Hello,

We integrate screening lines for laboratories and need a benchtop automated storage carousel for microplates, at room temperature. It should give our robot any plate on request. We expect to take about 100 a year.

It must hold at least 200 plates to ANSI/SLAS 1-2004 (127.76 x 85.48 mm), up to 16 mm tall with lid. At least 35 of those places must take labware up to 35 mm tall. Every place may carry 300 g. A requested plate should be ready within 20 s, wherever it is stored. Our robot collects it behind the machine, with the plate's underside 150 to 250 mm above the bench and its middle at least 120 mm behind the housing.

The space is 700 mm wide, 1,050 mm deep and 1,100 mm high, and includes anything that sticks out or swings. Empty, the machine may weigh 95 kg.

Staff load it in batches, by hand, from the front. Whatever they carry away must come out without tools and weigh no more than 12 kg full. The front stays open during work, so no drive may keep pressing on a hand with more than 50 N. Our cell has a two-channel stop circuit: the motors must be dead within 2 s of its opening, and nothing raised may then fall.

Supply is 230 V through an IEC C14 inlet, and control is RS-232 on a 9-pin D-sub. Service has to be possible with the machine on its bench.

This is a mid-priced instrument. Reliability comes before the last saving, but it can't be a luxury item. You may assume a typical instrument maker: a machine shop, sheet-metal work, assembly and test, with outside moulders, foundries, extruders, platers, painters and circuit-board assemblers.

Kind regards

# The design

**What a full store weighs**

I size for standard plates everywhere: 280 places at 300 g are 84 kg, or 824 N. At a radius of 200 mm the plates alone have 84 x 0.2² = 3.4 kg m². With cassettes and platter I take 4.9 kg m². The other hard cases are a hand in the open front, a stop with the lift raised, and a half-loaded carousel.

**Ten stacks, plates end-on**

Plates could stand with their long side across the radius. At the same outer size that gives eight stacks at best. With three for tall labware, 5 x 28 + 3 x 14 = 182 places, too few. End-on, ten stacks fit. Each is 101 mm wide over its hems, and at the rear hems the dividing lines leave about 3 mm a side. Eleven would overlap.

Seven cassettes have 28 levels at 23 mm and three have 14 at 46 mm: 238 places, 42 of them tall. A 3 mm ledge and a 2.3 mm lift leave 17.7 mm of usable height at the fine pitch and 40.7 mm at the coarse one. Deep-well blocks of 44 mm don't fit; that is the price of 14 levels.

**Cassettes that come out by hand**

Each cassette has two 0.8 mm stainless walls with hemmed edges, an aluminium fork below, a bent top with a hand slot, and a solid 35 x 8 mm spine. Empty it is about 2.3 kg, so full it is 2.3 + 28 x 0.3 = 10.7 kg.

The fork stands astride a 35 mm guide with 0.1 mm of play. Four pins hook into slots slanted at 35 degrees, so the cassette can't tip but lifts out upward and forward. A latch would need a free hand.

The ledges are moulded acetal. At 23,800 of each hand a year a mould pays, and it forms nose, ramp and pegs in one shot. The pegs are heat staked through the walls.

**Turning the store past open hands**

The platter sits on one crossed-roller ring, 80 x 165 x 22 mm. The load is about 1.2 kN against a static rating of 50.9 kN, and the same ring takes the tilt when five full cassettes stand on one side and the others are out: 525 N x 0.13 m = 68 N m. On the 124 mm roller circle that counts as 2 x 68 / 0.124 = 1.1 kN.

A stepper with a 30:1 gearbox drives a 120-tooth pulley from 20 teeth, 180:1 in all. Reaching 36 deg/s in 1 s takes 4.9 x 0.63 = 3.1 N m; the drive is rated at 8. Left alone, this motor could crush a hand, so its pinion sits on a clutch that slips at 1.5 N m. That is 9 N m at the platter, or 9 / 0.268 = 34 N where a cassette's corner meets the tower's jamb. At 2 N m it would be 45 N, too near the 50 allowed.

**A handler in the rear corner**

A handler in the middle of the ring would need its column and a head of 132 mm radius inside the cassettes, and one station left open as an exit. I put it at the rear right, in a tower, with its swivel 405 mm from the carousel's axis.

From cassette to nest the inward way is shorter, 151 degrees, but the swivel motor and the lift stand there. The head therefore swings outward by 209 degrees, through a cut-out in the tower's corner. It passes about 47 mm beyond the base, which the permitted width allows.

**Lift**

The carriage runs 666 mm on a 15 mm profile rail, screwed to a 60 x 30 mm aluminium column. The loaded carriage weighs about 39 N. At 202 mm from the rail it bends the column's top sideways by under 0.1 mm.

A counterweight would double the moving mass and need its own lane. A 30 N constant-force spring needs only a drum at the top, and leaves 9 N for the motor. The motor turns a 15 mm belt through 3:1, 100 mm a turn. Its brake holds 0.4 x 3 / 0.0159 = 75 N, so the carriage stays up even with a broken spring. The motor has only 0.15 N m, or 0.15 x 3 / 0.0159 = 28 N, as one of 0.36 N m could press with 68 N, held back by its driver alone. It can't carry the lift without the spring, so the driver is set to close the brake once the encoder shows the carriage running down on its own. At the lowest level the arm dips into an opening in the deck, closed below by a pan.

**Swivel and shovel**

The head turns on two 6804 bearings, preloaded by spacers of unequal length. I take head and plate as 0.02 kg m². Reaching 120 deg/s in 0.25 s then needs 0.17 N m; the drive is rated at 1.

The shovel is a 2 mm spring-hard stainless blade, 60 mm wide, which leaves 2 mm to the ledges on each side. A rack under it would have to enter the cassette, so a belt pulls it along a 9 mm rail. The gear motor gives 0.07 / 0.0051 = 13.7 N at up to 200 mm/s. I estimate 0.4 mm of droop under 300 g. After the 2.3 mm lift the plate still clears the ledge's 1.2 mm nose by 0.7 mm.

**Base, housing and processes**

Deck and platter are 12 mm aluminium plate. In steel they would add about 35 kg and break the mass limit. The frame below is 2 mm steel, bent and welded.

At 100 a year I avoid moulds and dies except for the ledges. The cassette walls are punched and beaded on a turret press, covers and brackets are laser cut and bent, blocks are milled or sawn and drilled, and hubs, pulleys and spindles are turned. Bends therefore need reliefs, and most milled parts are shaped for two set-ups. Motors, rails, bearings, belts, sensors, power supply and stepper drivers are bought.

**Cables and the stop circuit**

The carousel has no wires. An 18-core trunk reaches the carriage through a drag chain. The head's loom passes through a lined hollow spindle, with 340 mm free to take the twist.

Each stop channel has its own force-guided relay, the two in series. When a loop opens, the axes brake first, and motor power goes about a second later.

A caught hand may keep someone from the cell's button. So the front panel has its own, a two-channel one in series with both loops. It stops this machine, not the robot.

**Building and servicing it**

Bearing, hub and carousel drive go on the deck first, then the column, then the frame below. The carousel belt, lift drive and electrics enter through windows behind the four base panels, and leave the same way in service. Supply, controller and drivers each stand on a plate under two thumb nuts. Carriage, arm and head follow, then platter, tower, nest and cassettes.

**Check against the brief**

- Places: met, 238 with 42 tall. Labware height: met, 17.7 and 40.7 mm of room.
- 300 g a place: to be tested. By estimate a full store leans the top level by 0.5 mm, against about 1.1 mm between plate and spine.
- 20 s: about 16 s. Half a turn takes 6 s, the lift 2.4 and 0.6 more where it comes down slowly, the swivel 2, four shovel strokes 3.4, and settling about 2. To be timed.
- Hand-over: met, underside at 204 mm, middle 135 mm behind the hatch's screw heads.
- Space: met, 610 mm wide with the head swinging, 937 mm deep with stop button and extended shovel, 968 mm high.
- Mass: estimated at 74 to 83 kg; to be weighed.
- Full cassette: met, about 10.7 kg, no tools.
- 50 N: the carousel's clutch is set for 1.5 x 6 / 0.268 = 34 N at the jamb, and its 9 N m still start the store. But a hand in a cassette's grip can be carried against the tower's header, where the lever is only 149 mm: 9 / 0.149 = 60 N, missed. The clutch must slip earlier, or the header stand higher. Its setting has to be measured on every machine. The store's moving mass adds a short blow, about 1 J / 10 mm = 100 N. The brief limits only lasting pressure, so I have to ask the buyer whether this blow is allowed. The shovel peaks at 20 N, and the swivel at 2 / 0.132 = 15 N at the head's edge. The lift's motor gives 28 N at most, or 37 N downward with the 9 N that the spring leaves. That matters at the open corner, where the gaps are small. To be tested, as are the brake's closing when the spring breaks, and whether the 28 - 9 = 19 N left upward for starting and friction keep the lift's 2.4 s.
- Stop within 2 s: about 1 s by design, to be tested. Raised load held: met, 75 N against 39 N.
- Mains and host connections: met, a C14 inlet feeds a 100-240 V supply, and RS-232 comes out on a 9-pin D-sub. Service on the bench: met for electrics, carousel belt, lift drive and index sensors. The carousel's gearbox is fitted from below before the frame, but with the tower off it lifts out upward: its corner stands 276 mm from the carousel's axis, the platter's edge 271 mm. Its screws and the clutch's have to be reached through the right window, so changing it on the bench is to be tested. The main bearing's outer screws face down behind the pulley; a way to them still has to be worked out.
- Reliability: not shown. The buyer has to name the plates moved a day; the balance spring, flexed to 880 MPa, and the twisting loom then need a life test.
- Price: not costed; parts and labour at 100 a year have to be added up before release.

design.py (build123d, millimetres) builds the pieces and their assembly, and ends with product, the parts list, where each made piece names the folder of its shop programs. Its other words: bodies: what moves as one, the first standing still; joins: how the copies of a body hold; joints: a tree, each at 0 in the pose drawn; after: joints that move first; stops: copies that meet at the end of a range; couples: gears, screws, belts and cables; springs: their two ends; cables: drawn only; order: each copy with the way it comes from, and how far; show: about six seconds of the product at work; carries: the load of its use; yearly: how many are made in a year; spec: the ratings, loads, sizes and flows of such a product; drives: what moves each axis; tools: tool points with their payload; tolerances: datums, sizes and fits that matter, by piece. Part 1 of 5:

FILE: design.py
"""Benchtop microplate carousel in a half housing: ten cassettes, a lift, a swivel, a shovel and a transfer nest."""
import math
from functools import cache

from build123d import *


# ---------------------------------------------------------------- base
BASE_X, FRONT, REAR = 280, -280, 420  # half width; front and rear faces, from the carousel's axis
FRAME_Z, FRAME_TOP, FRAME_T = 38, 111, 2
FRAME_LIP, REAR_LIP, REAR_LIP_X, FRAME_RING = 24, 16, 184, 36  # top flanges and bottom ring
DECK_T = 12
DECK_TOP = FRAME_TOP + DECK_T
BEAM_Y, BEAM_W, BEAM_LIP, BEAM_H = 118, 30, 17, 20  # top-hat cross members, which bend as one with the deck
BEAM_SCREW_X, BEAM_SCREW_ROWS = (120, 225), 50
FEET = [(x, y) for x in (-260, 260) for y in (-260, 400)]
FOOT_D, FOOT_H = 50, 19
FOOT_BLOCK = (25, 25, 10)  # two feet across a diagonal may carry the full store
FRAME_SCREWS = [(x, y) for x in (-266, 266) for y in (-230, 117, 372)]
REAR_SCREWS = [(x, 410) for x in (-176, -110, 110, 176)]  # they tie the wall behind the nest to the deck
COVER_HOLES = [(-268, -271), (268, -271)]  # for the optional full cover
PANEL_L, REAR_PANEL_L, PANEL_H, PANEL_T, PANEL_Z, SIDE_PANEL_Y = 340, 300, 63, 1.2, 78.5, -22.5
PANEL_SCREW_IN, PANEL_SCREW_Z = 5, 22
WINDOW_IN, WINDOW_Z = 10, (50, 101)  # behind each panel
VENT_L, VENT_W, VENT_PITCH, VENT_AT = 100, 3, 6, (99, -13.5)
SWITCH_X, SWITCH_CUT = 87, (22, 18)
BUTTON_X, BUTTON_D, BUTTON_COLLAR = 130, 16, (40, 1)  # the front's stop button, on a yellow collar
INLET_X, INLET_CUT, SOCKET_Z = -112, (47.5, 27.5), 74  # IEC 60320 C14
HOST_X, HOST_CUT, HOST_SCREWS = 17, (18.4, 11), 25  # D-sub 9
INTERLOCK_X, NEST_SOCKET_X, SOCKET_D, NEST_SOCKET_D = 70, 118, 16, 12  # two sizes, so that the plugs can't be swapped
TRAY_T, TRAY_IN = 2, (8, 28)  # let down by its hexagon screws, it slides out sideways between the feet
TRAY_TONGUES_Y, TRAY_TONGUE_W = (-238, 378), 20
TRAY_SCREWS = [(x, y) for x in (-258, 258) for y in (-150, 70, 300)] + [(0, y) for y in TRAY_TONGUES_Y]
SUPPLY_AT, SUPPLY, SUPPLY_HOLES = (-150, -173), (159, 97, 30), (117, 77)
DRIVERS_AT, DRIVER_HOLES = [(-185, -55), (-185, 70)], 112
# Supply, controller and drivers each stand on a plate under two knurled nuts, and lift out through a panel's window
SLED_T, SLED_EDGE, SLED_STUD_IN, SLED_STUD_PITCH = 1.5, 243, 10, (70, 156)  # the studs of supply and controller
SLED_TOP = FRAME_Z + SLED_T
# Earth studs in the frame, and the ways in which their tags point; the inlet's lead has a stud to itself
FRAME_EARTHS = {"inlet": ((-225, 396), (270,)), "rear frame": ((-143, 402), (180, 0, 225)), "front frame": ((-52, -254), (90, 0)), "right frame": ((262, 262), (270, 180)), "left frame": ((-262, 262), (270, 90))}
PANEL_STUDS_X, SIDE_STUD, TRAY_EARTH, DECK_EARTH = (40, -30), (60, 85), (228, 115), (-210, 262)
MAINS_X, MAINS_Y, MAINS_Z, MAINS_SADDLES_X, MAINS_SADDLES_Y = -251, -270, 46, (-170, -20), (-190, 0, 190, 335)  # the mains leads lie below the windows
CLINCH = {3: (4.2, 6.3, 1.5), 4: (5.4, 7.9, 2)}  # self-clinching nuts: hole, body, height
# The lift drive and the index sensors each hang on a block under the deck, by two screws that face a window, and come out through it
HANGER, HANGER_BOLTS, HANGER_SCREWS_Z = (30, 20, 52), 16, (66, 88)
BOARD_T = 1.6
CONTROLLER_AT, CONTROLLER, CONTROLLER_HOLES, STANDOFF_H = (160, -90), (170, 110), (80, 100), 8  # its row of sockets faces the right window
SMALL_BOARD, SMALL_BOARD_HOLES, BOARD_SPACER, PLUG_Z = (64, 40), (56, 32), 3, 4.2
# Sockets on the boards' edges: the way each one faces, and its place along that edge
CONTROLLER_PLUGS = {"supply": (180, 4), "carousel power": (180, 20), "lift power": (180, 34), "carousel driver": (90, -64), "lift driver": (90, -47), "index": (90, -33), "home": (90, -23),
                    "lift home": (90, -13), "trunk": (90, 17), "host": (90, 36), "interlock": (90, 49), "nest": (90, 62), "stop": (0, -30)}
CARRIAGE_PLUGS = {"trunk": (0, 0), "head": (270, -15), "swivel motor": (270, 0), "nest stop": (270, 10.5), "cassette stop": (270, 19.8)}
HEAD_PLUGS = {"motor": (180, 5.6), "reader": (180, -5.6), "shovel in": (90, -18), "loom": (90, -2), "shovel out": (90, 14), "plate": (270, -14)}

# ---------------------------------------------------------------- tower
TOWER_T, TOWER_Y, TOWER_TOP, JAMB_X, HEADER_Z, HEADER_LIP = 1.2, 145, 968, 235, 865, 15
CUT_Y, CUT_Z = 226, (172, 373)  # the corner through which the head swings
CUT_X = 90
EDGE_T, EDGE_W = 3, 4  # strips inside the opening's sill and lintel, which the lift passes, make them blunt and stiff
TOWER_REAR = REAR + TOWER_T
# The tower is slid forward, its tabs' keyholes under three shoulder screws, and is screwed to the deck's rear edge from outside
TAB_W, TAB_NARROW, TAB_SCREW_IN, TOWER_SLIDE, SKIRT_H, SKIRT_SCREWS_X = 20, 7, 11, 8, 11, (-250, 0, 250)
SHOULDER, SHOULDER_HEAD = (5.5, 1.6), (8.5, 2.4)  # DIN 923 M4
HATCH_X, HATCH_Z, HATCH_LAP, HATCH_STUD = 235, (410, 930), 18, (165, -220)  # window behind the lift; the stud stands in the empty bay under the chain's loop
HATCH_CLIPS_X, HATCH_CLIPS_Z = -186, (200, 340)
JAMB_HEM = (1, 8)  # radius and leg
SIDE_TABS, TAB_SCREWS_Y = {-1: [(151, 176), (296, 346)], 1: [(220, 346)]}, {-1: (168, 325), 1: (325,)}  # left and right
TOWER_STUD = (162, 161)

# ---------------------------------------------------------------- carousel
CAROUSEL_ANGLE, CASSETTES = -3.6, 10
PLATTER_D, PLATTER_T, PLATTER_Z = 542, 12, 125
PLATTER_RIM, PLATTER_RIM_T = 18, 8  # it is thicker inside its rim
PLATTER_TOP = PLATTER_Z + PLATTER_T
HUB_PLATE_D, HUB_PLATE_T = 235, 8
RING_D, RING_OD, RING_B, RING_PITCH, RING_HOLES, RING_INNER, RING_OUTER, RING_SEAT = 80, 165, 22, 124, 10, 97, 148, 2  # crossed roller ring
RING_TOP, RING_SEAT_D = FRAME_TOP + RING_SEAT, RING_OD + 0.15
HUB_D, HUB_LAND, HUB_SPIGOT, HUB_BOLTS, HUB_DOWEL_R, HUB_SINK = 130, 108, 25, 118, 30, 6
HUB_H = PLATTER_Z - RING_TOP
HUB_PILOT_L, HUB_DOWEL_IN = 9, (9, 7.5)  # spigot and dowel pass through pulley and index disc; depth of the upper and the lower dowel
WHEEL_Z, WHEEL_H, WHEEL_WEB, WHEEL_CUP, WHEEL_BOLTS, WHEEL_BELT_W = 72.5, 13, 6, 172, 56, 9  # carousel pulley
INDEX_D, INDEX_T, INDEX_R, HOME_R = 212, 1.5, 100, 84
INDEX_BRACKET_Z, INDEX_BRACKET_T, INDEX_FOOT, INDEX_HANGER = 60, 2, (-72, -22, 8), (-130, 27)  # the foot's end and its two edges; the hanger's face
DRIVE_AT, DRIVE_PLATE_T, DRIVE_HOLES, DRIVE_PILOT = (239, 205), 8, 40, 30
DRIVE_SCREWS, DRIVE_SLACK, DRIVE_TAKE_UP = [(194, 216), (194, 246), (248, 163)], 4, 3  # the belt is set from above, in slots of the deck
SLIP_FACE, SLIP_SLEEVE, SLIP_SCREW_Z = 11, 18, -15  # the pinion is clamped between friction discs, which slip at 1.5 N m
DRIVE_PIT, DRIVE_MOTOR_L = ((206, 271), (173, 296)), 51
DRIVE_ANGLE, DRIVE_CENTRES = math.degrees(math.atan2(DRIVE_AT[1], DRIVE_AT[0])), math.hypot(*DRIVE_AT)
# Belt profiles: pitch, land under the pitch line, back over it; the pulley's groove and the belt's tooth, each as radius, depth and radius of its corners
HTD_5M = (5, 0.57, 1.17, (1.56, 2.2, 0.48), (1.49, 2.06, 0.43))
HTD_3M = (3, 0.38, 0.85, (0.91, 1.28, 0.3), (0.87, 1.17, 0.26))
GT2 = (2, 0.25, 0.38, (0.6, 0.78, 0.15), (0.555, 0.75, 0.15))
CAROUSEL_TEETH, LIFT_TEETH, SWIVEL_TEETH, SHOVEL_TEETH = (120, 20, 200), (20, 20, 360), (75, 15, 133), (16, 16, 200)  # wheel, pinion, belt

# ---------------------------------------------------------------- cassettes
PLATE_L, PLATE_W, PLATE_H = 127.76, 85.48, 14.35  # microplate, ANSI/SLAS 1-2004
CASSETTE_R, CASSETTE_H, CASSETTE_T, TOP_T = 213, 674, 0.8, 1.5  # radius of the walls' middle; a full cassette is carried by its top
OPENING, WALL_L, HEM_R, HEM_LEG = 88, 102, 2.5, 9
SPINE_X, SPINE_W, SPINE_T, SPINE_SCREW_PITCH = -78, 35, 8, 22  # a solid bar, screwed down on the bottom, keeps the cassette from swaying
TOP_FLANGE, SKIRT, RIVET_X, RIVET_D = 14, 9.5, 40, 3
BEAD_X, BEAD_Z, BEAD_W, BEAD_H, DIMPLE_Z, DIMPLE_D, DIMPLE_H = 24, (32, 655), 6, 1.5, 650, 8, 0.8  # pressed into each wall
GRIP = (60, 34)
BOTTOM_T, BOTTOM_FRONT, BOTTOM_REAR_W, BOTTOM_LIP, BOTTOM_LEAD = 10, 50, 56, (3, 14, 1.5), 1  # a solid fork, which stands on the platter astride the guide
GUIDE_W, GUIDE_PLAY, GUIDE_X, GUIDE_GAP, GUIDE_R, GUIDE_LEAD = 35, 0.1, -38, 6, 6, 0.5
GUIDE_RECESS, GUIDE_RECESS_X, GUIDE_SCREW_PITCH = (70, 14, 1), 6, 56
# Four pins in the fork hook into slanted slots in the guide's flanks: a cassette lifts out upward and forward, and can't tip
SEAT_PINS_X, SEAT_PIN = (-24, 30), (4, 30)
HOOK_ANGLE, HOOK_W, HOOK_DEPTH, HOOK_PLAY, HOOK_MOUTH = 35, 4.2, 4, 0.4, 1.5
LEDGE_L, LEDGE_W, LEDGE_T, FIRST_LEDGE = 104, 12, 3, 10
NOSE_L, NOSE_W, NOSE_H = 2.5, 9, 1.2  # a nose keeps the plate in, and a ramp along the wall centres it
PEG_D, PEG_PITCH, PEG_HEAD, PEG_LEAD = 2.5, 35, (4, 0.9), 0.6
PEG_HOLE, PEG_SLOT = 2.7, 3.5  # the middle peg locates a ledge; slots for the outer two take up its shrinkage
FINE, COARSE = (28, 23), (14, 46)  # levels and their pitch
COARSE_AT = (0, 8, 9)  # the three cassettes at the front
SEAT_TOP = PLATTER_TOP + BOTTOM_T

# ---------------------------------------------------------------- lift, inside the tower, with its drive under the deck
BLADE_Z, BLADE_LOW, BLADE_HIGH = 410, 152, 818  # the blade's top: as drawn, lowest, highest
COLUMN_X, COLUMN_Y, COLUMN_W, COLUMN_D, COLUMN_TOP = -7, 335, 60, 30, 944
COLUMN_BOLTS, COLUMN_DOWELS = [(-20, 0), (20, 0)], [(-10, -9), (10, 9)]
RAIL_L, RAIL_W, RAIL_PITCH, RAIL_HOLES, RAIL_GROOVE, RAIL_Z, RAIL_END = 816, 15, 60, 14, 1, DECK_TOP + 1, 8  # at the buffers, 18 and 8 mm of rail lie beyond the blocks
BLOCK_L, BLOCK_H, BLOCK_HOLES, BLOCKS_Z = 61.4, 28, 26, (21, 83)
BUFFER_D, BUFFER_H, BUFFER_STUD = 15, 8, 10  # the carriage plate's edges meet them end on
STOP_W, STOP_T, STOP_SCREW_PITCH = 40, 6, 24
RAIL_Y = COLUMN_Y + COLUMN_D / 2 - RAIL_GROOVE
LIFT_BELT_X, LIFT_MOTOR_Z, LIFT_CENTRES, LIFT_FACE_X = -56, 71, 850, -79
LIFT_GEARBOX, LIFT_HOLES, LIFT_PILOT, LIFT_SHAFT, LIFT_MOTOR_L, LIFT_BRAKE, LIFT_ENCODER = (42, 42, 35), 31, 22, 8, 20, (40, 26), (30, 11)  # NEMA 17
LIFT_BRACKET_T, LIFT_BRACKET_Z, LIFT_HANGER, LIFT_SLOT_W = 3, (49, 97), (-37, 304), 5.2
LIFT_SLACK, LIFT_TAKE_UP, LIFT_JACK, LIFT_JACK_L = 8, 2, (-88, COLUMN_Y), 40  # slid up, the belt goes over the flanges; a screw through the deck tightens it
AXLE_Z, AXLE_D, AXLE_COLLAR, AXLE_THREAD, IDLER_L, DRUM_L = LIFT_MOTOR_Z + LIFT_CENTRES, 10, 7, 11, 24, 62
DRUM_D, DRUM_FLANGE, CHEEK_T, DRUM_PLAY, COIL_D, STRIP_W, STRIP_T, STRIP_SPACER = 62, 76, 1.5, 0.3, 68, 50, 1, 7
DRUM_BOSS, CHEEK_Z, CHEEK_BOLTS = 20, DRUM_L - 2, 42
COIL_Z = CHEEK_Z - STRIP_W - 2 * DRUM_PLAY
STRIP_X = COLUMN_X - COLUMN_W / 2 - AXLE_COLLAR - IDLER_L - 2 * DRUM_PLAY - COIL_Z - STRIP_W / 2
LIFT_DOG, LIFT_DOG_L, LIFT_HOME_Z = (-31, 21), 18, 163  # a steel dog passes the sensor, which sees it over the last 5 mm
TRUNK_BUSH, HOME_BUSH = (25, 22, 28), (12, 10, 14)  # hole, bore, flange
CHAIN_Y, CHAIN_GUIDE_X, CHAIN_GUIDE_TOP, CHAIN_GUIDE_T, CHAIN_FIXED_Z = 395, -215, 860, 1.5, 470
GUIDE_FOOT, GUIDE_FOOT_SCREWS = (30, 40, 60), (20, 40)
GUIDE_FOOT_BOLTS = [(CHAIN_GUIDE_X - 20, CHAIN_Y + y) for y in (-11, 11)]
CHAIN_END_Z, CHAIN_SCREWS, CHAIN_PLATE_T, CHAIN_PLATE_SCREWS_Z = 50, 22, 4, (14, 30)
WELL, WELL_R = ((26, 252), (308, 402)), 3  # the deck's opening, into which the arm dips; its edge is rounded
PAN_T, PAN_Z, PAN_LIP, PAN_SCREWS = 1.2, 85, 16, [(x, 298) for x in (50, 120, 190)]  # it keeps hands from the mains and the belts
# Carriage: x and y as in the product, z from the blade's top
BLADE_T, CARRIER_T, MINI_H, HEAD_T, DISC_H, ARM_T, CARRIAGE_T = 2, 7.5, 10, 6, 18, 8, 10
CARRIER_Z = -BLADE_T - CARRIER_T
HEAD_TOP = CARRIER_Z - MINI_H
HEAD_Z = HEAD_TOP - HEAD_T
DISC_Z = HEAD_Z - DISC_H
ARM_TOP = DISC_Z - 1
ARM_Z = ARM_TOP - ARM_T
CARRIAGE_Y, CARRIAGE_X, CARRIAGE_TOP = RAIL_Y + BLOCK_H, (-116.5, 30, 92), COLUMN_TOP - BUFFER_H - BLADE_HIGH
CARRIAGE_BACK, CARRIAGE_LOW = CARRIAGE_Y + CARRIAGE_T, DECK_TOP + BUFFER_H - BLADE_LOW
BUFFER_AT = (COLUMN_X, CARRIAGE_Y + CARRIAGE_T / 2)
ARM_SCREWS_X, ARM_DOWELS_X, HOOD_SCREWS_X = (38, 61, 84), (49.5, 72.5), (40, 80)
CLAMP_X, CLAMP_Z, CLAMP_T, CLAMP_HOLES = (-73, -39), (-20.5, 19.5), 25, (25, 24)
CLAMP_MID = sum(CLAMP_Z) / 2
CARRIAGE_BOARD_AT, HOOD_T, HOOD_Z = (58, 84), 1.2, 60

# ---------------------------------------------------------------- swivel
SWIVEL_X, SWIVEL_Y = 195, 355
AIM = math.degrees(math.atan2(-SWIVEL_Y, -SWIVEL_X)) % 360  # the head looks at the carousel's axis
SWING = 450 - AIM  # from there, outward, to the nest
OVERSWING = 2  # from each working place to its stop
SWIVEL_CENTRES, SWIVEL_HOLES, SWIVEL_PILOT, PINION_ROOM = 128.8, 19.8, 22, 24
MOUNT_L, MOUNT_W, MOUNT_TUNNEL, MOUNT_TOP, MOUNT_T, MOUNT_SCREWS = 46, 43, 31, -20.5, 4, (34, 37)
BEARING_D, BEARING_OD, BEARING_B, BEARING_RINGS = 20, 32, 7, (23.5, 29)  # 6804; the shoulders that its two rings take
# The nut clamps the inner rings and the head plate the outer ones. The outer spacer is the longer, faced to suit the pair: they run back to back, with about 100 N and no play
SPACER_L, PRELOAD, NIP, NUT_H, NUT_PITCH = 3.5, 0.08, 0.03, 3.5, 1
SPINDLE_BORE, SPINDLE_HEAD, SPINDLE_SEAT = 15, (26, 2), 20.02
LINER_BORE, LINER_FLANGE, LINER_MOUTHS = 12, (20, 1.5), (3, 1.2)  # the loom touches only acetal, rounded below and above
LOOM_D, LOOM_CLAMP, LOOM_EYE = 3.8, (2.9, 6.5, 2), (165, 388)  # a clamp: height of its bore, its distance from the screw, thickness of the tab
HEAD_CLAMP_AT, CARRIAGE_CLAMP_Z = (38, -4.5), 30
DISC_D, DISC_FACE, DISC_BOLTS = 74, 7, 54
DOG_R, DOG_ANGLE, DOG_D, DOG_L, POST_D, POST_L = 44, -45, 6, 10, 8, 12
DOG_TO_POST = 2 * math.degrees(math.asin((DOG_D + POST_D) / 4 / DOG_R))
ARM_OUTLINE = [(-165, -32), (-60, -32), (-30, -40), (18, -40), (52, -14), (52, 12), (27, 43), (-30, 43), (-60, 32), (-165, 32)]

# ---------------------------------------------------------------- head: x along the shovel, z from the blade's top
STROKE, REACH, PLATE_X = 160, 158, 47  # from stop to stop, and to the working place
HEAD_W, SHOVEL_MOUNT_T = 100, 3
HEAD_OUTLINE = [(-83, 34), (-68, 6.5), (-28, -50), (100, -50), (129, -22), (129, 24), (126, 41), (120, 46), (-20, 46), (-40, 50), (-67, 50), (-81, 41.5)]
MINI_Y, MINI_L, MINI_PITCH, MINI_HOLES, SLIDER_L, SLIDER_HOLES, SLIDER_X = 17, 188, 20, 9, 29, (10, 15), -52
MINI_X = SLIDER_X + STROKE / 2
BUMPER_D, BUMPER_H = 6, 8
BUMPERS_X = (SLIDER_X - (SLIDER_L + BUMPER_D) / 2, SLIDER_X + STROKE + (SLIDER_L + BUMPER_D) / 2)
SHOVEL_BELT_Y, SHOVEL_BELT_Z, SHOVEL_MOTOR_X, SHOVEL_CENTRES, SHOVEL_MOTOR_Z, SHOVEL_HOLES, SHOVEL_PILOT = 38, HEAD_TOP + 5, -65, 184, 4, 12, 12
SHOVEL_MOUNT_SCREWS = [(-77, SHOVEL_BELT_Y - 6), (-77, SHOVEL_BELT_Y + 0.5)]
CARRIER_L, CARRIER_Y, CARRIER_LEG = 18, (-4, 32.5), 10
# The carrier's rib is held against the reference side of the rail's block as the screws are tightened, its leg stands clear, and two dowels set the blade on the carrier
SLIDER_W, CARRIER_RIB, LEG_PLAY, BLADE_DOWELS_Y, BLADE_DOWEL, BLADE_DOWEL_HOLE = 20, (2, 2), 0.2, (0, 19), (3, 8), 3.03
BLADE_W, BLADE_TIP, BLADE_FORK, PIN_D, PIN_HEAD, PIN_Y = 60, 118, (102, 40), 2.5, (4, 1.8), 25
POCKET = (128.6, 86.3)  # it takes the largest plate of ANSI/SLAS 1-2004
PINS = [(PLATE_X + side * (POCKET[0] + PIN_HEAD[0]) / 2, y) for side in (-1, 1) for y in (-PIN_Y, PIN_Y)]
BRACKET_T, BRACKET_X, BRACKET_TOP, BRACKET_SCREWS_X = 3, (-24, 6), 110, (-18, 0)
READER_X, READER_SCREWS = -40, 18
BLADE_EYE, EYE_D, EYE_PITCH = (-9, 6), 9, 18  # a sensor on the bracket sees the plate that lies on the blade
HEAD_BOARD_AT = (72, -29)
SENSOR_SPOT, SENSOR_FOOT, SENSOR_H, SENSOR_SHIM = 12, 4, 8, 0.5  # from a sensor's screw to its spot; height under the screw's head; each sees steel 1 to 1.5 away

# ---------------------------------------------------------------- transfer nest
NEST_X, NEST_Y, NEST_Z = 195, 560, 192
NEST_HOLES, NEST_HOLES_Z, NEST_SIDE_Y = (41, 30), 68.5, (348, 368)
WELD_NUT_HOLE = 7  # for the collar of a weld nut DIN 929 M5
NEST_BLOCK, SHELF_Z, SHELF_T, SHELF_END, SHELF_SCREWS, NEST_ADJUST = (70, 25, 55), 101, 8, 592, 18, 6
POST, POST_Y, POST_TOP, POST_SCREWS, STEM_D, STEM_FLANGE = (30, 25), 555, 180, 18, 12, (28, 5)
POST_SET_Z, POST_COVER, POST_COVER_T, POST_COVER_X, POST_COVER_H = (156, 172), 28, 1.2, 33, 70
POST_COVER_R, POST_LEAD, POST_ARCH, POST_NOTCH = 2, (21, 6), 6, (8, 4, 5)
POST_COVER_SCREW_X, POST_COVER_Z = 10, (125, 145)
FLOOR_T, FLOOR_W, FLOOR_Y, STEM_SCREWS, EYE_AT = 5, 66, (-66, 42), 20, (-14, 24)
NEST_L, NEST_RAIL_T, NEST_RAIL_H, NEST_STOP_H = 135, 6, 12, 6
NEST_LEAD_IN, NEST_LAND, NEST_SEAM = (2, 3.5), 1, (1.5, 0.5)  # lead-in at the ends and at the sides
NEST_RAIL_SCREWS, NEST_GUIDE_Y, NEST_GUIDE, NEST_GUIDE_Z = 24, 36, (9, 8), 6

# ---------------------------------------------------------------- features that many pieces share
UP, DOWN, LEFT, RIGHT, FORE, AFT = (0, 0, 1), (0, 0, -1), (-1, 0, 0), (1, 0, 0), (0, -1, 0), (0, 1, 0)
ON, UNDER = (Align.CENTER, Align.CENTER, Align.MIN), (Align.CENTER, Align.CENTER, Align.MAX)
PITCH = {2.5: 0.45, 3: 0.5, 4: 0.7, 5: 0.8, 6: 1, 8: 1.25, 10: 1.5}
CLEAR = {2.5: 2.9, 3: 3.4, 4: 4.5, 5: 5.5, 6: 6.6, 8: 9, 10: 11}
CUT = Mode.SUBTRACT


def facing(way, points):
    """Places at the points, with z pointing the given way."""
    return [Plane(origin=p, z_dir=way).location for p in points]


def level(points, z, way=UP):
    return facing(way, [(x, y, z) for x, y in points])


def grid(dx, dy, at=(0, 0)):
    return sorted({(at[0] + i * dx / 2, at[1] + j * dy / 2) for i in (-1, 1) for j in (-1, 1)})


def polar(r, angle):
    return r * math.cos(math.radians(angle)), r * math.sin(math.radians(angle))


def circle(d, count, start=0):
    return [polar(d / 2, start + 360 * k / count) for k in range(count)]


def row(middle, pitch, count):
    return [middle + pitch * (k - (count - 1) / 2) for k in range(count)]


def block(x, y, z, mode=Mode.ADD):
    with Locations((sum(x) / 2, sum(y) / 2, sum(z) / 2)):
        Box(abs(x[1] - x[0]), abs(y[1] - y[0]), abs(z[1] - z[0]), mode=mode)


def post(d, z, at=((0, 0),), mode=Mode.ADD):
    with Locations(*[(x, y, z[0]) for x, y in at]):
        Cylinder(d / 2, z[1] - z[0], align=ON, mode=mode)


def holes(places, d, depth):
    with Locations(*places):
        Cylinder(d / 2, depth, align=UNDER, mode=CUT)


def blind(places, d, depth, drill=None):
    """A blind hole: d to the depth, then the drill's own diameter and its point."""
    drill, beyond = (drill, 0.5) if drill else (d - PITCH[d], 3 * PITCH[d])
    with BuildPart() as tool:
        with BuildSketch(Plane.XZ):
            Polygon((0, 0), (0, -depth - beyond - 0.3 * drill), (drill / 2, -depth - beyond), (drill / 2, -depth), (d / 2, -depth), (d / 2, 0), align=None)
        revolve(axis=Axis.Z)
    with Locations(*places):
        add(tool.part, mode=CUT)


def countersunk(places, d, depth):
    """For an ISO 10642 screw."""
    holes(places, CLEAR[d], depth)
    with Locations(*places):
        Cone(CLEAR[d] / 2, 1.12 * d, 1.12 * d - CLEAR[d] / 2, align=UNDER, mode=CUT)


def lead_in(places, d, size=0.5):
    with Locations(*places):
        Cone(d / 2, d / 2 + size, size, align=UNDER, mode=CUT)


def slots(places, length, width, depth, angle=0):
    with BuildSketch(*places) as outline:
        SlotOverall(length, width, rotation=angle)
    extrude(outline.sketch, amount=-depth, mode=CUT)


def folded(corners, t, r):
    """Section of a bent sheet: the corners are those of one face, the metal lies to their left, r is the inside radius."""
    corners = [Vector(*c) for c in corners]
    ways = [(b - a).normalized() for a, b in zip(corners, corners[1:])]
    lefts = [Vector(-w.Y, w.X) for w in ways]
    edges = [Edge.make_line(corners[k], corners[k] + lefts[k] * t) for k in (0, -1)]
    for side in (0, t):
        last = corners[0] + lefts[0] * side
        for corner, way, a, b in zip(corners[1:], ways, lefts, lefts[1:]):
            reach = r + t if way.dot(b) < 0 else -r
            centre = corner + (a + b) * reach
            start, middle, end = (centre + n * (side - reach) for n in (a, (a + b).normalized(), b))
            edges += [Edge.make_line(last, start), Edge.make_three_point_arc(start, middle, end)]
            last = end
        edges.append(Edge.make_line(last, corners[-1] + lefts[-1] * side))
    return Face(Wire(edges))


def fold(axis, span, corners, t, r=None):
    """A bent strip along an axis; the corners are (y, z), (x, z) or (x, y)."""
    plane, way = {"x": (Plane.YZ.offset(span[0]), RIGHT), "y": (Plane.XZ.offset(-span[0]), AFT), "z": (Plane.XY.offset(span[0]), UP)}[axis]
    extrude(plane * folded(corners, t, r or t), amount=span[1] - span[0], dir=way)


def plate(outline, z, radius=0):
    with BuildSketch(Plane.XY.offset(z[0])) as shape:
        Polygon(*outline, align=None)
        if radius:
            fillet(shape.vertices(), radius)
    extrude(shape.sketch, amount=z[1] - z[0], dir=UP)


def turned(profile):
    """A round body from its half section, (radius, z)."""
    with BuildSketch(Plane.XZ) as section:
        Polygon(*profile, align=None)
    revolve(section.sketch, axis=Axis.Z)


def tip_radius(profile, teeth):
    return teeth * profile[0] / (2 * math.pi) - profile[1]


def rounded_teeth(form, pitch, count, at):
    """Edges of a row of timing teeth, each of three arcs and a land; at(s, h) is the point s along the row and h deep."""
    r, depth, corner = form
    x = math.sqrt((r + corner) ** 2 - (depth - r - corner) ** 2)
    flank, shoulder = (x * r / (r + corner), corner * depth / (r + corner)), (x - corner * math.sqrt(0.5), corner * (1 - math.sqrt(0.5)))
    half = [flank, shoulder, (x, 0)]
    tooth = [(-s, h) for s, h in half[::-1]] + [(0, depth)] + half + [(pitch / 2, 0), (pitch - x, 0)]
    edges = []
    for k in range(count):
        points = [Vector(*at(k * pitch + s, h)) for s, h in tooth]
        for a, b, c in zip(points[0::2], points[1::2], points[2::2]):
            edges.append(Edge.make_three_point_arc(a, b, c) if (b - a).cross(c - a).length > 1e-5 else Edge.make_line(a, c))
    return edges


def toothed(profile, teeth, z, start=0):
    """Cuts a round blank to a timing pulley."""
    pitch, tip = profile[0], tip_radius(profile, teeth)
    rim = Wire(rounded_teeth(profile[3], pitch, teeth, lambda s, h: polar(tip - h, start + 360 * s / (pitch * teeth))))
    extrude(Pos(0, 0, z[0]) * Face(Wire.make_circle(2 * tip), [rim]), amount=z[1] - z[0], dir=UP, mode=CUT)


def rack(profile, count, plane, wide):
    """Cuts a clamp's grooves, which run along the plane's z and are deep in its y."""
    edges = rounded_teeth(profile[3], profile[0], count, lambda s, h: (s - profile[0] * (count - 1) / 2, h))
    first, last = edges[0] @ 0, edges[-1] @ 1
    edges += Wire.make_polygon([last, last - (0, 0.1), first - (0, 0.1), first], close=False).edges()
    extrude(plane * Face(Wire(edges)), amount=wide / 2, both=True, mode=CUT)


# ---------------------------------------------------------------- base
def panel_screws(length):
    return grid(length - 2 * PANEL_SCREW_IN, 2 * PANEL_SCREW_Z)


def wall_plane(origin, way):
    return Plane(origin=origin, x_dir=Vector(UP).cross(Vector(way)), z_dir=way).location


FRONT_WALL, REAR_WALL = wall_plane((0, FRONT, PANEL_Z), FORE), wall_plane((0, REAR, PANEL_Z), AFT)
SIDE_WALLS = [wall_plane((BASE_X, SIDE_PANEL_Y, PANEL_Z), RIGHT), wall_plane((-BASE_X, SIDE_PANEL_Y, PANEL_Z), LEFT)]
PANELS = [(FRONT_WALL, PANEL_L), (REAR_WALL, REAR_PANEL_L)] + [(wall, PANEL_L) for wall in SIDE_WALLS]
NEST_WALLS = [wall_plane((NEST_X, REAR, NEST_HOLES_Z), AFT), wall_plane((-NEST_X, REAR, NEST_HOLES_Z), AFT),
              wall_plane((-BASE_X, NEST_SIDE_Y[0], NEST_HOLES_Z), LEFT), wall_plane((BASE_X, NEST_SIDE_Y[1], NEST_HOLES_Z), RIGHT)]
BEAM_HOLES = [p for x in BEAM_SCREW_X for p in grid(2 * x, BEAM_SCREW_ROWS)]
BEAM_SCREWS = [(x, beam + y) for beam in (-BEAM_Y, BEAM_Y) for x, y in BEAM_HOLES]
TAB_SCREWS = [(side * (BASE_X - TAB_SCREW_IN), y) for side, ys in TAB_SCREWS_Y.items() for y in ys]
SKIRT_SCREWS = facing(AFT, [(x, REAR, FRAME_TOP + DECK_T / 2) for x in SKIRT_SCREWS_X])
DRIVE_SLOTS = [Pos(x, y, DECK_T) * Rot(0, 0, DRIVE_ANGLE) * Pos((DRIVE_TAKE_UP - DRIVE_SLACK) / 2, 0) for x, y in DRIVE_SCREWS]
FRAME_STUDS = [at for at, _ in FRAME_EARTHS.values()]
CONTROLLER_SCREWS = [(x, y) for x in row(0, CONTROLLER_HOLES[0], 3) for y in row(0, CONTROLLER_HOLES[1], 2)]
STANDOFFS = [(CONTROLLER_AT[0] + y, CONTROLLER_AT[1] - x) for x, y in CONTROLLER_SCREWS]
DRIVER_SCREWS, SUPPLY_SCREWS = [p for at in DRIVERS_AT for p in grid(0, DRIVER_HOLES, at)], grid(*SUPPLY_HOLES, SUPPLY_AT)
SUPPLY_STUDS, CONTROLLER_STUDS = grid(SLED_STUD_PITCH[0], 0, (SUPPLY_AT[0], SLED_STUD_IN - SLED_EDGE)), grid(0, SLED_STUD_PITCH[1], (SLED_EDGE - SLED_STUD_IN, CONTROLLER_AT[1]))
DRIVER_STUDS = [(SLED_STUD_IN - SLED_EDGE, y) for _, y in DRIVERS_AT]
SLED_STUDS = SUPPLY_STUDS + CONTROLLER_STUDS + DRIVER_STUDS
HANGERS = [Pos(*LIFT_HANGER, FRAME_TOP), Pos(*INDEX_HANGER, FRAME_TOP) * Rot(0, 0, 90)]
HANGER_TOP_HOLES = level(grid(HANGER_BOLTS, 0, (0, -HANGER[1] / 2)), 0)
HANGER_FACE_HOLES = facing(AFT, [(0, 0, z - FRAME_TOP) for z in HANGER_SCREWS_Z])
TRUNK_HOLE, HOME_HOLE = (CHAIN_GUIDE_X + 16, CHAIN_Y - 7), (LIFT_DOG[0], COLUMN_Y + COLUMN_D / 2 + 8)


def make_frame():
    t, relief = FRAME_T, 2 * FRAME_T + 0.5
    with BuildPart() as frame:
        corner, inside = FRAME_Z + relief, (FRONT + t + 0.2, REAR - t - 0.2)
        fold("x", (relief - BASE_X, BASE_X - relief), [(FRONT, FRAME_TOP), (FRONT, FRAME_Z), (REAR, FRAME_Z), (REAR, FRAME_TOP)], t)
        for y in ((FRONT, FRONT + t), (REAR - t, REAR)):  # front and rear close the corners
            block((-BASE_X, BASE_X), y, (corner, FRAME_TOP))
        fold("y", (FRONT + relief, REAR - relief), [(-BASE_X, corner + 1), (-BASE_X, FRAME_Z), (BASE_X, FRAME_Z), (BASE_X, corner + 1)], t)
        fold("y", inside, [(FRAME_LIP - BASE_X, FRAME_TOP), (-BASE_X, FRAME_TOP), (-BASE_X, corner)], t)
        fold("y", inside, [(BASE_X, corner), (BASE_X, FRAME_TOP), (BASE_X - FRAME_LIP, FRAME_TOP)], t)
        block((-REAR_LIP_X - t, REAR_LIP_X + t), (REAR - t, REAR), (FRAME_TOP - relief, FRAME_TOP), CUT)
        fold("x", (-REAR_LIP_X, REAR_LIP_X), [(REAR, corner), (REAR, FRAME_TOP), (REAR - REAR_LIP, FRAME_TOP)], t)
        block((BASE_X - FRAME_LIP, BASE_X - 10), (BEAM_Y + BEAM_W / 2 + BEAM_LIP, DRIVE_PIT[1][1]), (FRAME_TOP - t, FRAME_TOP), CUT)  # room for the carousel drive
        with BuildSketch(Plane.XY.offset(FRAME_Z)):
            with Locations((0, (FRONT + REAR) / 2)):
                RectangleRounded(2 * (BASE_X - FRAME_RING), REAR - FRONT - 2 * FRAME_RING, 12)
            for x, y in FRAME_SCREWS:  # ways for the driver
                with Locations((x - math.copysign(12, x), y)):
                    SlotOverall(33, 10)
            with Locations(*[(x, y - 18) for x, y in REAR_SCREWS]):
                SlotOverall(41, 7, rotation=90)
            for y in TRAY_TONGUES_Y:
                with Locations((0, y + math.copysign(TRAY_TONGUE_W / 2, y))):
                    SlotOverall(2 * TRAY_TONGUE_W, TRAY_TONGUE_W, rotation=90, mode=CUT)
        extrude(amount=t, mode=CUT)
        for wall, length in PANELS:
            with BuildSketch(wall * Pos(0, sum(WINDOW_Z) / 2 - PANEL_Z)):
                RectangleRounded(length - 2 * WINDOW_IN, WINDOW_Z[1] - WINDOW_Z[0], 5)
            extrude(amount=-t, mode=CUT)
            holes([wall * Pos(*p) for p in panel_screws(length)], CLINCH[3][0], t)
        holes([wall * Pos(*p) for wall in NEST_WALLS for p in grid(*NEST_HOLES)], WELD_NUT_HOLE, t)
        holes(level(FRAME_SCREWS + REAR_SCREWS, FRAME_TOP), CLEAR[4], t)
        holes(level(TRAY_SCREWS, FRAME_Z, DOWN), CLINCH[4][0], t)
        holes(level(FEET, FRAME_Z, DOWN), CLEAR[10], t)
        holes(level(FRAME_STUDS, FRAME_Z, DOWN), 4, t)
    return frame.part


def make_foot_block():
    with BuildPart() as foot:
        Box(*FOOT_BLOCK, align=ON)
        holes(level([(0, 0)], FOOT_BLOCK[2]), 10, FOOT_BLOCK[2])
    return foot.part


def make_cross_member():
    half = [(BEAM_W / 2 + BEAM_LIP, 0), (BEAM_W / 2 - FRAME_T, 0), (BEAM_W / 2 - FRAME_T, FRAME_T - BEAM_H)]
    with BuildPart() as beam:
        fold("x", (FRAME_LIP - BASE_X, BASE_X - FRAME_LIP), half + [(-y, z) for y, z in half[::-1]], FRAME_T)
        holes(level(BEAM_HOLES, 0), CLEAR[4], FRAME_T)
    return beam.part


def make_deck():
    with BuildPart() as deck:
        with BuildSketch():
            with Locations((0, (FRONT + REAR) / 2)):
                RectangleRounded(2 * BASE_X, REAR - FRONT, 2)
            Circle(HUB_D / 2 + 2, mode=CUT)
            for x, y in (WELL, DRIVE_PIT):  # the carousel drive lies sunk in the deck
                with Locations((sum(x) / 2, sum(y) / 2)):
                    RectangleRounded(x[1] - x[0], y[1] - y[0], 3, mode=CUT)
            with Locations((LIFT_BELT_X, COLUMN_Y)):
                RectangleRounded(24, 44, 4, mode=CUT)
            for at, size in ((TRUNK_HOLE, TRUNK_BUSH), (HOME_HOLE, HOME_BUSH)):
                with Locations(at):
                    Circle(size[0] / 2, mode=CUT)
        extrude(amount=DECK_T)
        fillet(max(deck.faces().sort_by(Axis.Z)[-1].inner_wires(), key=lambda wire: wire.length).edges(), WELL_R)
        post(RING_SEAT_D, (0, RING_SEAT), mode=CUT)
        top = lambda points: level(points, DECK_T)
        holes(top(FRAME_SCREWS + REAR_SCREWS + COVER_HOLES + BEAM_SCREWS + TAB_SCREWS + PAN_SCREWS + [DECK_EARTH, BUFFER_AT]), 4, DECK_T)
        holes(top(circle(RING_OUTER, RING_HOLES) + [LIFT_JACK]), 5, DECK_T)
        countersunk([Pos(0, 0, DECK_T - FRAME_TOP) * hanger * p for hanger in HANGERS for p in HANGER_TOP_HOLES], 5, DECK_T)
        slots(DRIVE_SLOTS, CLEAR[5] + DRIVE_SLACK + DRIVE_TAKE_UP, CLEAR[5], DECK_T)
        blind([Pos(0, 0, -FRAME_TOP) * p for p in SKIRT_SCREWS], 4, 10)
        holes(top(GUIDE_FOOT_BOLTS), 6, DECK_T)
        holes(top([(COLUMN_X + x, COLUMN_Y + y) for x, y in COLUMN_BOLTS]), CLEAR[8], DECK_T)
        holes(top([(COLUMN_X + x, COLUMN_Y + y) for x, y in COLUMN_DOWELS]), 4.98, DECK_T)
    return deck.part


def make_hanger():
    wide, thick, high = HANGER
    with BuildPart() as hanger:
        block((-wide / 2, wide / 2), (-thick, 0), (-high, 0))
        blind(HANGER_TOP_HOLES, 5, 14.5)
        holes(HANGER_FACE_HOLES, 5, thick)
    return hanger.part


def make_well_pan():
    t, relief = PAN_T, 2 * PAN_T + 0.5
    (left, right), (front, rear) = [(a - t, b + t) for a, b in WELL]
    with BuildPart() as pan:
        fold("x", (left + relief, right - relief), [(front - PAN_LIP, FRAME_TOP - t), (front, FRAME_TOP - t), (front, PAN_Z), (rear, PAN_Z), (rear, FRAME_TOP - 0.5)], t)
        fold("y", (front + relief, rear - relief), [(left, FRAME_TOP - 0.5), (left, PAN_Z), (right, PAN_Z), (right, FRAME_TOP - 0.5)], t)
        holes(level(PAN_SCREWS, FRAME_TOP), CLEAR[4], t)
    return pan.part


def panel(length):
    plate([(-length / 2, -PANEL_H / 2), (length / 2, -PANEL_H / 2), (length / 2, PANEL_H / 2), (-length / 2, PANEL_H / 2)], (0, PANEL_T), 1)
    holes(level(panel_screws(length), PANEL_T), CLEAR[3], PANEL_T)


def make_front_panel():
    with BuildPart() as front:
        panel(PANEL_L)
        with Locations((SWITCH_X, 0)):
            Box(*SWITCH_CUT, PANEL_T, align=ON, mode=CUT)
        holes(level([(BUTTON_X, 0)], PANEL_T), BUTTON_D + 0.2, PANEL_T)
    return front.part


def make_side_panel():
    with BuildPart() as side:
        panel(PANEL_L)
        with Locations(*[(x, y) for x in (-VENT_AT[0], VENT_AT[0]) for y in row(VENT_AT[1], VENT_PITCH, 3)]):
            Box(VENT_L, VENT_W, PANEL_T, align=ON, mode=CUT)
    return side.part


def make_rear_panel():
    y = SOCKET_Z - PANEL_Z
    with BuildPart() as rear:
        panel(REAR_PANEL_L)
        for x, size in ((INLET_X, INLET_CUT), (HOST_X, HOST_CUT)):
            with Locations((-x, y)):
                Box(*size, PANEL_T, align=ON, mode=CUT)
        holes(level(grid(HOST_SCREWS, 0, (-HOST_X, y)), PANEL_T), CLEAR[3], PANEL_T)
        for x, d in ((INTERLOCK_X, SOCKET_D), (NEST_SOCKET_X, NEST_SOCKET_D)):
            holes(level([(-x, y)], PANEL_T), d + 0.2, PANEL_T)
    return rear.part


def make_tray():
    with BuildPart() as tray:
        with BuildSketch():
            with Locations((0, (FRONT + REAR) / 2)):
                RectangleRounded(2 * (BASE_X - TRAY_IN[0]), REAR - FRONT - 2 * TRAY_IN[1], 4)
        extrude(amount=-TRAY_T)
        holes(level(TRAY_SCREWS, 0), CLEAR[4], TRAY_T)
        holes(level(SUPPLY_SCREWS, 0), 8, TRAY_T)  # room for the screws' heads
        holes(level(SLED_STUDS + [TRAY_EARTH], 0), 4, TRAY_T)
    return tray.part


def sled(x, y, studs):
    plate([(x[0], y[0]), (x[1], y[0]), (x[1], y[1]), (x[0], y[1])], (0, SLED_T), 4)
    holes(level(studs, SLED_T), CLEAR[5], SLED_T)


def make_supply_plate():
    with BuildPart() as supply:
        sled(row(SUPPLY_AT[0], SUPPLY[0], 2), (-SLED_EDGE, SUPPLY_AT[1] + SUPPLY[1] / 2), SUPPLY_STUDS)
        holes(level(SUPPLY_SCREWS, SLED_T), CLEAR[3], SLED_T)
    return supply.part


def make_controller_plate():
    with BuildPart() as controller:
        sled((CONTROLLER_AT[0] - CONTROLLER[1] / 2 - 3, SLED_EDGE), row(CONTROLLER_AT[1], CONTROLLER[0] + 6, 2), CONTROLLER_STUDS)
        holes(level(STANDOFFS, SLED_T), 4.2, SLED_T)
    return controller.part


def make_driver_plate():
    with BuildPart() as drivers:
        sled((-SLED_EDGE, DRIVERS_AT[0][0] + 38), (DRIVER_SCREWS[0][1] - 8, DRIVER_SCREWS[-1][1] + 8), DRIVER_STUDS)
        holes(level(DRIVER_SCREWS, SLED_T), 3, SLED_T)
    return drivers.part


def circuit_board(size, screws):
    with BuildPart() as board:
        Box(*size, BOARD_T, align=ON)
        holes(level(screws, BOARD_T), 3.2, BOARD_T)
    return board.part


def make_controller_board():
    return circuit_board(CONTROLLER, CONTROLLER_SCREWS)


def make_carriage_board():
    return circuit_board(SMALL_BOARD, grid(*SMALL_BOARD_HOLES))


def make_head_board():
    return circuit_board(SMALL_BOARD, grid(*SMALL_BOARD_HOLES))


# ---------------------------------------------------------------- tower
HATCH = wall_plane((0, TOWER_REAR, sum(HATCH_Z) / 2), AFT)
HATCH_SIZE = (2 * HATCH_X, HATCH_Z[1] - HATCH_Z[0])
HATCH_SCREWS = [(x, y) for x in row(0, (HATCH_SIZE[0] + HATCH_LAP) / 2, 3) for y in row(0, (HATCH_SIZE[1] + HATCH_LAP) / 2, 3) if x or y]

def make_tower_shell():
    t, top = TOWER_T, TOWER_TOP - TOWER_T
    r, leg = JAMB_HEM
    jamb = JAMB_X + r + t
    with BuildPart() as shell:
        fold("z", (DECK_TOP, top), [(jamb, TOWER_Y), (BASE_X, TOWER_Y), (BASE_X, TOWER_REAR), (-BASE_X, TOWER_REAR), (-BASE_X, TOWER_Y), (-jamb, TOWER_Y)], t)
        with BuildSketch(Plane.XY.offset(DECK_TOP)):  # the jambs, which the cassettes pass, are hemmed
            with Locations((jamb, TOWER_Y + r + t)):
                Circle(r + t)
                Circle(r, mode=CUT)
                Rectangle(leg, 2 * (r + t), align=(Align.MIN, Align.CENTER), mode=CUT)
            with Locations((jamb, TOWER_Y + 2 * r + t)):
                Rectangle(leg, t, align=(Align.MIN, Align.MIN))
            mirror(about=Plane.YZ)
        extrude(amount=HEADER_Z - DECK_TOP)
        block((-BASE_X, BASE_X), (TOWER_Y, TOWER_Y + 2 * t + 0.1), (HEADER_Z, top), CUT)  # the cap's header takes the jambs' place
        block((CUT_X, BASE_X), (CUT_Y, TOWER_REAR), CUT_Z, CUT)
        block((8 - BASE_X, BASE_X - 8), (REAR, TOWER_REAR), (DECK_TOP - SKIRT_H, DECK_TOP))
        holes([p * Pos(0, 0, t) for p in SKIRT_SCREWS], CLEAR[4], t)
        for side, tabs in SIDE_TABS.items():
            for a, b in tabs:
                block((0, side * BASE_X), (a - t, b + t), (DECK_TOP, DECK_TOP + 2.5 * t), CUT)
                fold("y", (a, b), [(side * (BASE_X - TAB_W), DECK_TOP), (side * BASE_X, DECK_TOP), (side * BASE_X, DECK_TOP + 10)][::side], t)
        block((0, BASE_X - TAB_NARROW), DRIVE_PIT[1], (DECK_TOP, DECK_TOP + t), CUT)  # beside the carousel's motor
        slots(level([(x, y - TOWER_SLIDE / 2) for x, y in TAB_SCREWS], DECK_TOP + t), SHOULDER[0] + 0.3 + TOWER_SLIDE, SHOULDER[0] + 0.3, t, 90)
        holes(level([(x, y - TOWER_SLIDE) for x, y in TAB_SCREWS], DECK_TOP + t), SHOULDER_HEAD[0] + 1, t)
        with BuildSketch(HATCH):
            RectangleRounded(*HATCH_SIZE, 8)
        extrude(amount=-t, mode=CUT)
        holes([HATCH * Pos(*p) for p in HATCH_SCREWS], CLINCH[4][0], t)
        holes(facing(AFT, [(TOWER_STUD[0], TOWER_REAR, TOWER_STUD[1])]), 4, t)
    return shell.part


def make_edge_strip():
    x, y = BASE_X - TOWER_T, REAR
    with BuildPart() as strip:
        with BuildSketch() as corner:
            Polygon((x, CUT_Y), (x, y), (CUT_X, y), (CUT_X, y - EDGE_W), (x - EDGE_W, y - EDGE_W), (x - EDGE_W, CUT_Y), align=None)
            fillet([v for v in corner.vertices() if v.X > CUT_X + 1 and v.Y > CUT_Y + 1], 1.5)
        extrude(amount=EDGE_T, dir=UP)
    return strip.part


def make_tower_hatch():
    with BuildPart() as hatch:
        with BuildSketch():
            RectangleRounded(*[v + 2 * HATCH_LAP for v in HATCH_SIZE], 6)
        extrude(amount=TOWER_T)
        holes(level(HATCH_SCREWS, TOWER_T), CLEAR[4], TOWER_T)
        holes(level([HATCH_STUD], TOWER_T), 4, TOWER_T)
    return hatch.part


def make_tower_cap():
    t = TOWER_T
    with BuildPart() as cap:
        fold("x", (-BASE_X, BASE_X), [(TOWER_REAR, TOWER_TOP), (TOWER_Y, TOWER_TOP), (TOWER_Y, HEADER_Z), (TOWER_Y + HEADER_LIP, HEADER_Z)], t)
        for side in (-1, 1):  # the lip goes between the side walls
            block((side * (BASE_X - 2), side * BASE_X), (TOWER_Y, TOWER_Y + HEADER_LIP), (HEADER_Z, HEADER_Z + 2 * t + 0.1), CUT)
    return cap.part


# ---------------------------------------------------------------- carousel
HUB_END, HUB_TOP = WHEEL_Z + WHEEL_WEB - RING_TOP, HUB_H + PLATTER_T + HUB_PLATE_T
HUB_PROFILE = [(0, HUB_END - HUB_PILOT_L), (HUB_SPIGOT / 2 - 0.515, HUB_END - HUB_PILOT_L), (HUB_SPIGOT / 2 - 0.015, HUB_END - HUB_PILOT_L + 0.5), (HUB_SPIGOT / 2 - 0.015, HUB_END),
               (RING_D / 2 - 1.01, HUB_END), (RING_D / 2 - 0.01, HUB_END + 1), (RING_D / 2 - 0.01, 0), (HUB_LAND / 2, 0), (HUB_LAND / 2, 1.5), (HUB_D / 2, 1.5), (HUB_D / 2, HUB_H), (HUB_SPIGOT / 2 - 0.015, HUB_H),
               (HUB_SPIGOT / 2 - 0.015, HUB_TOP - 1), (HUB_SPIGOT / 2 - 1.015, HUB_TOP), (0, HUB_TOP)]
HUB_SCREWS, HUB_DOWEL = circle(HUB_BOLTS, 6), [(0, HUB_DOWEL_R)]
WHEEL_START, WHEEL_SCREWS, WHEEL_R = DRIVE_ANGLE - CAROUSEL_ANGLE, circle(WHEEL_BOLTS, 4, 45), tip_radius(HTD_5M, CAROUSEL_TEETH[0])
WHEEL_PROFILE = [(HUB_SPIGOT / 2, 0), (WHEEL_R + 1, 0), (WHEEL_R + 1, WHEEL_H), (WHEEL_CUP / 2, WHEEL_H), (WHEEL_CUP / 2, WHEEL_WEB + 1), (WHEEL_CUP / 2 - 1, WHEEL_WEB), (HUB_SPIGOT / 2 + 0.5, WHEEL_WEB), (HUB_SPIGOT / 2, WHEEL_WEB - 0.5)]
STATIONS = [Rot(0, 0, 360 * k / CASSETTES) * Pos(CASSETTE_R, 0) for k in range(CASSETTES)]
GUIDE_SCREWS = grid(GUIDE_SCREW_PITCH, 0, (GUIDE_RECESS_X, 0))


def make_hub():
    with BuildPart() as hub:
        turned(HUB_PROFILE)
        holes(level(circle(RING_INNER, RING_HOLES), HUB_H), CLEAR[5], HUB_H)
        holes(level(circle(RING_INNER, RING_HOLES), HUB_H), 9.5, HUB_SINK)
        holes(level(HUB_SCREWS, HUB_H), 6, HUB_H)
        blind(level(HUB_DOWEL, HUB_H), 4.98, HUB_DOWEL_IN[0], 4.8)
        blind(level(HUB_DOWEL, HUB_END, DOWN), 4.98, HUB_DOWEL_IN[1], 4.8)
        blind(level(WHEEL_SCREWS, HUB_END, DOWN), 5, 11)
    return hub.part


def make_carousel_pulley():
    with BuildPart() as pulley:
        turned(WHEEL_PROFILE)
        toothed(HTD_5M, CAROUSEL_TEETH[0], (0, WHEEL_H), WHEEL_START)
        holes(level(WHEEL_SCREWS, WHEEL_WEB), CLEAR[5], WHEEL_WEB)
        holes(level(HUB_DOWEL, WHEEL_WEB), 5.02, WHEEL_WEB)
    return pulley.part


def make_index_disc():
    start = AIM  # a slot passes the sensor as each cassette meets the shovel's line
    with BuildPart() as disc:
        with BuildSketch():
            Circle(INDEX_D / 2)
            Circle(HUB_SPIGOT / 2, mode=CUT)
            with PolarLocations(INDEX_R + 4, CASSETTES, 180 - start % 36):
                Rectangle(20, 12, mode=CUT)
            with Locations(polar(HOME_R, 180 - start % 36)):
                Circle(7, mode=CUT)
            with Locations(*circle(108, 6)):
                Circle(16, mode=CUT)
        extrude(amount=-INDEX_T)
        holes(level(WHEEL_SCREWS, 0), CLEAR[5], INDEX_T)
        holes(level(HUB_DOWEL, 0), 5.02, INDEX_T)
    return disc.part


INDEX_SENSORS = [(-INDEX_R, -SENSOR_SPOT), (-HOME_R, -SENSOR_SPOT)]


def make_index_bracket():
    (end, *foot), (face, y), t = INDEX_FOOT, INDEX_HANGER, INDEX_BRACKET_T
    top = HANGER_SCREWS_Z[1] + 8
    with BuildPart() as bracket:
        fold("y", foot, [(face - t, top), (face - t, INDEX_BRACKET_Z), (end, INDEX_BRACKET_Z)], t)
        block((face - t, face), (foot[1], y + HANGER[0] / 2), (INDEX_BRACKET_Z, top))
        block((face - t, face), (foot[1], foot[1] + t), (INDEX_BRACKET_Z, INDEX_BRACKET_Z + 3 * t), CUT)  # relief of the bend
        holes([HANGERS[1] * p * Pos(0, 0, t) for p in HANGER_FACE_HOLES], LIFT_SLOT_W, t)
        holes(level(INDEX_SENSORS, INDEX_BRACKET_Z + t), CLEAR[3], t)
    return bracket.part


def make_drive_plate():
    with BuildPart() as drive:
        plate([(-54, -24), (-6, -50), (26, -50), (26, 54), (-54, 54)], (0, DRIVE_PLATE_T), 4)
        post(DRIVE_PILOT + 0.4, (0, DRIVE_PLATE_T), mode=CUT)
        holes(level(grid(DRIVE_HOLES, DRIVE_HOLES), DRIVE_PLATE_T), CLEAR[5], DRIVE_PLATE_T)
        holes(level([(x - DRIVE_AT[0], y - DRIVE_AT[1]) for x, y in DRIVE_SCREWS], DRIVE_PLATE_T), 5, DRIVE_PLATE_T)
    return drive.part


def hub_holes(t, bore=HUB_SPIGOT):
    post(bore, (0, t), mode=CUT)
    holes(level(HUB_SCREWS, t), CLEAR[6], t)


def make_platter():
    with BuildPart() as platter:
        post(PLATTER_D, (PLATTER_T - PLATTER_RIM_T, PLATTER_T))
        post(PLATTER_D - 2 * PLATTER_RIM, (0, PLATTER_T))
        hub_holes(PLATTER_T)
        holes(level(HUB_DOWEL, PLATTER_T), 5.02, PLATTER_T)
        lead_in(level([(0, 0)], 0, DOWN), HUB_SPIGOT)
        holes([station * Pos(x, y, PLATTER_T) for station in STATIONS for x, y in GUIDE_SCREWS], 4, PLATTER_T)
    return platter.part


def make_hub_plate():
    with BuildPart() as clamp:
        post(HUB_PLATE_D, (0, HUB_PLATE_T))
        hub_holes(HUB_PLATE_T, HUB_SPIGOT + 0.4)
    return clamp.part


def hook():
    """The slot for a pin at the origin; x is forward, y up."""
    top, slant = BOTTOM_T / 2, math.radians(HOOK_ANGLE)
    ramp = lambda y: (y * math.tan(slant) + HOOK_W / 2 / math.cos(slant), y)
    with BuildSketch(mode=Mode.PRIVATE) as slot:
        with Locations(polar(BOTTOM_T - HOOK_PLAY - HOOK_W / 2, 90 - HOOK_ANGLE)):
            SlotOverall(2 * BOTTOM_T, HOOK_W, rotation=90 - HOOK_ANGLE)
        Polygon(ramp(top - HOOK_MOUTH), (ramp(top)[0] + HOOK_MOUTH, top), polar(top / math.cos(slant), 90 - HOOK_ANGLE), align=None)
    return slot.sketch


def make_seat_guide():
    half, (long, wide, deep) = (GUIDE_W - GUIDE_PLAY) / 2, GUIDE_RECESS
    with BuildPart() as guide:
        with BuildSketch() as outline:
            with Locations((GUIDE_X, 0)):
                Rectangle(BOTTOM_FRONT - GUIDE_X, 2 * half, align=(Align.MIN, Align.CENTER))
            fillet(outline.vertices().group_by(Axis.X)[0], GUIDE_R)
        extrude(amount=BOTTOM_T)
        chamfer(guide.edges().group_by(Axis.Z)[-1], GUIDE_LEAD)
        slots([Pos(GUIDE_RECESS_X, 0, BOTTOM_T)], long, wide, deep)
        countersunk(level(GUIDE_SCREWS, BOTTOM_T - deep), 4, BOTTOM_T)
        for x in SEAT_PINS_X:
            for y in (-half, half - HOOK_DEPTH):
                extrude(Plane.XZ.offset(-y) * Pos(x, BOTTOM_T / 2) * hook(), amount=HOOK_DEPTH, dir=AFT, mode=CUT)
    return guide.part


# ---------------------------------------------------------------- cassettes: origin between the walls, on the bottom's top face
RIVET_Z = CASSETTE_H - TOP_FLANGE + 6
SPINE_REAR, SPINE_SCREWS = SPINE_X - SPINE_T, grid(0, SPINE_SCREW_PITCH, (SPINE_X - SPINE_T / 2, 0))
WALL_SCREWS = [(x, -BOTTOM_T / 2) for x in row(0, RIVET_X, 3)]
on_flanks = lambda points: [p for way in (AFT, FORE) for p in facing(way, [(x, way[1] * OPENING / 2, z) for x, z in points])]
SEAT_PIN_HOLES = on_flanks([(x, -BOTTOM_T / 2) for x in SEAT_PINS_X])


def ledge_heights(levels):
    return [FIRST_LEDGE + levels[1] * k for k in range(levels[0])]


def emboss(top, high):
    """Presses a form out of a wall; the sketch, in x and z, is its flat top."""
    for y, mode in ((CASSETTE_T, Mode.ADD), (0, CUT)):
        for face in top.faces():
            extrude(Plane.XZ.offset(-y - high) * face, amount=high, dir=FORE, taper=-45, mode=mode)
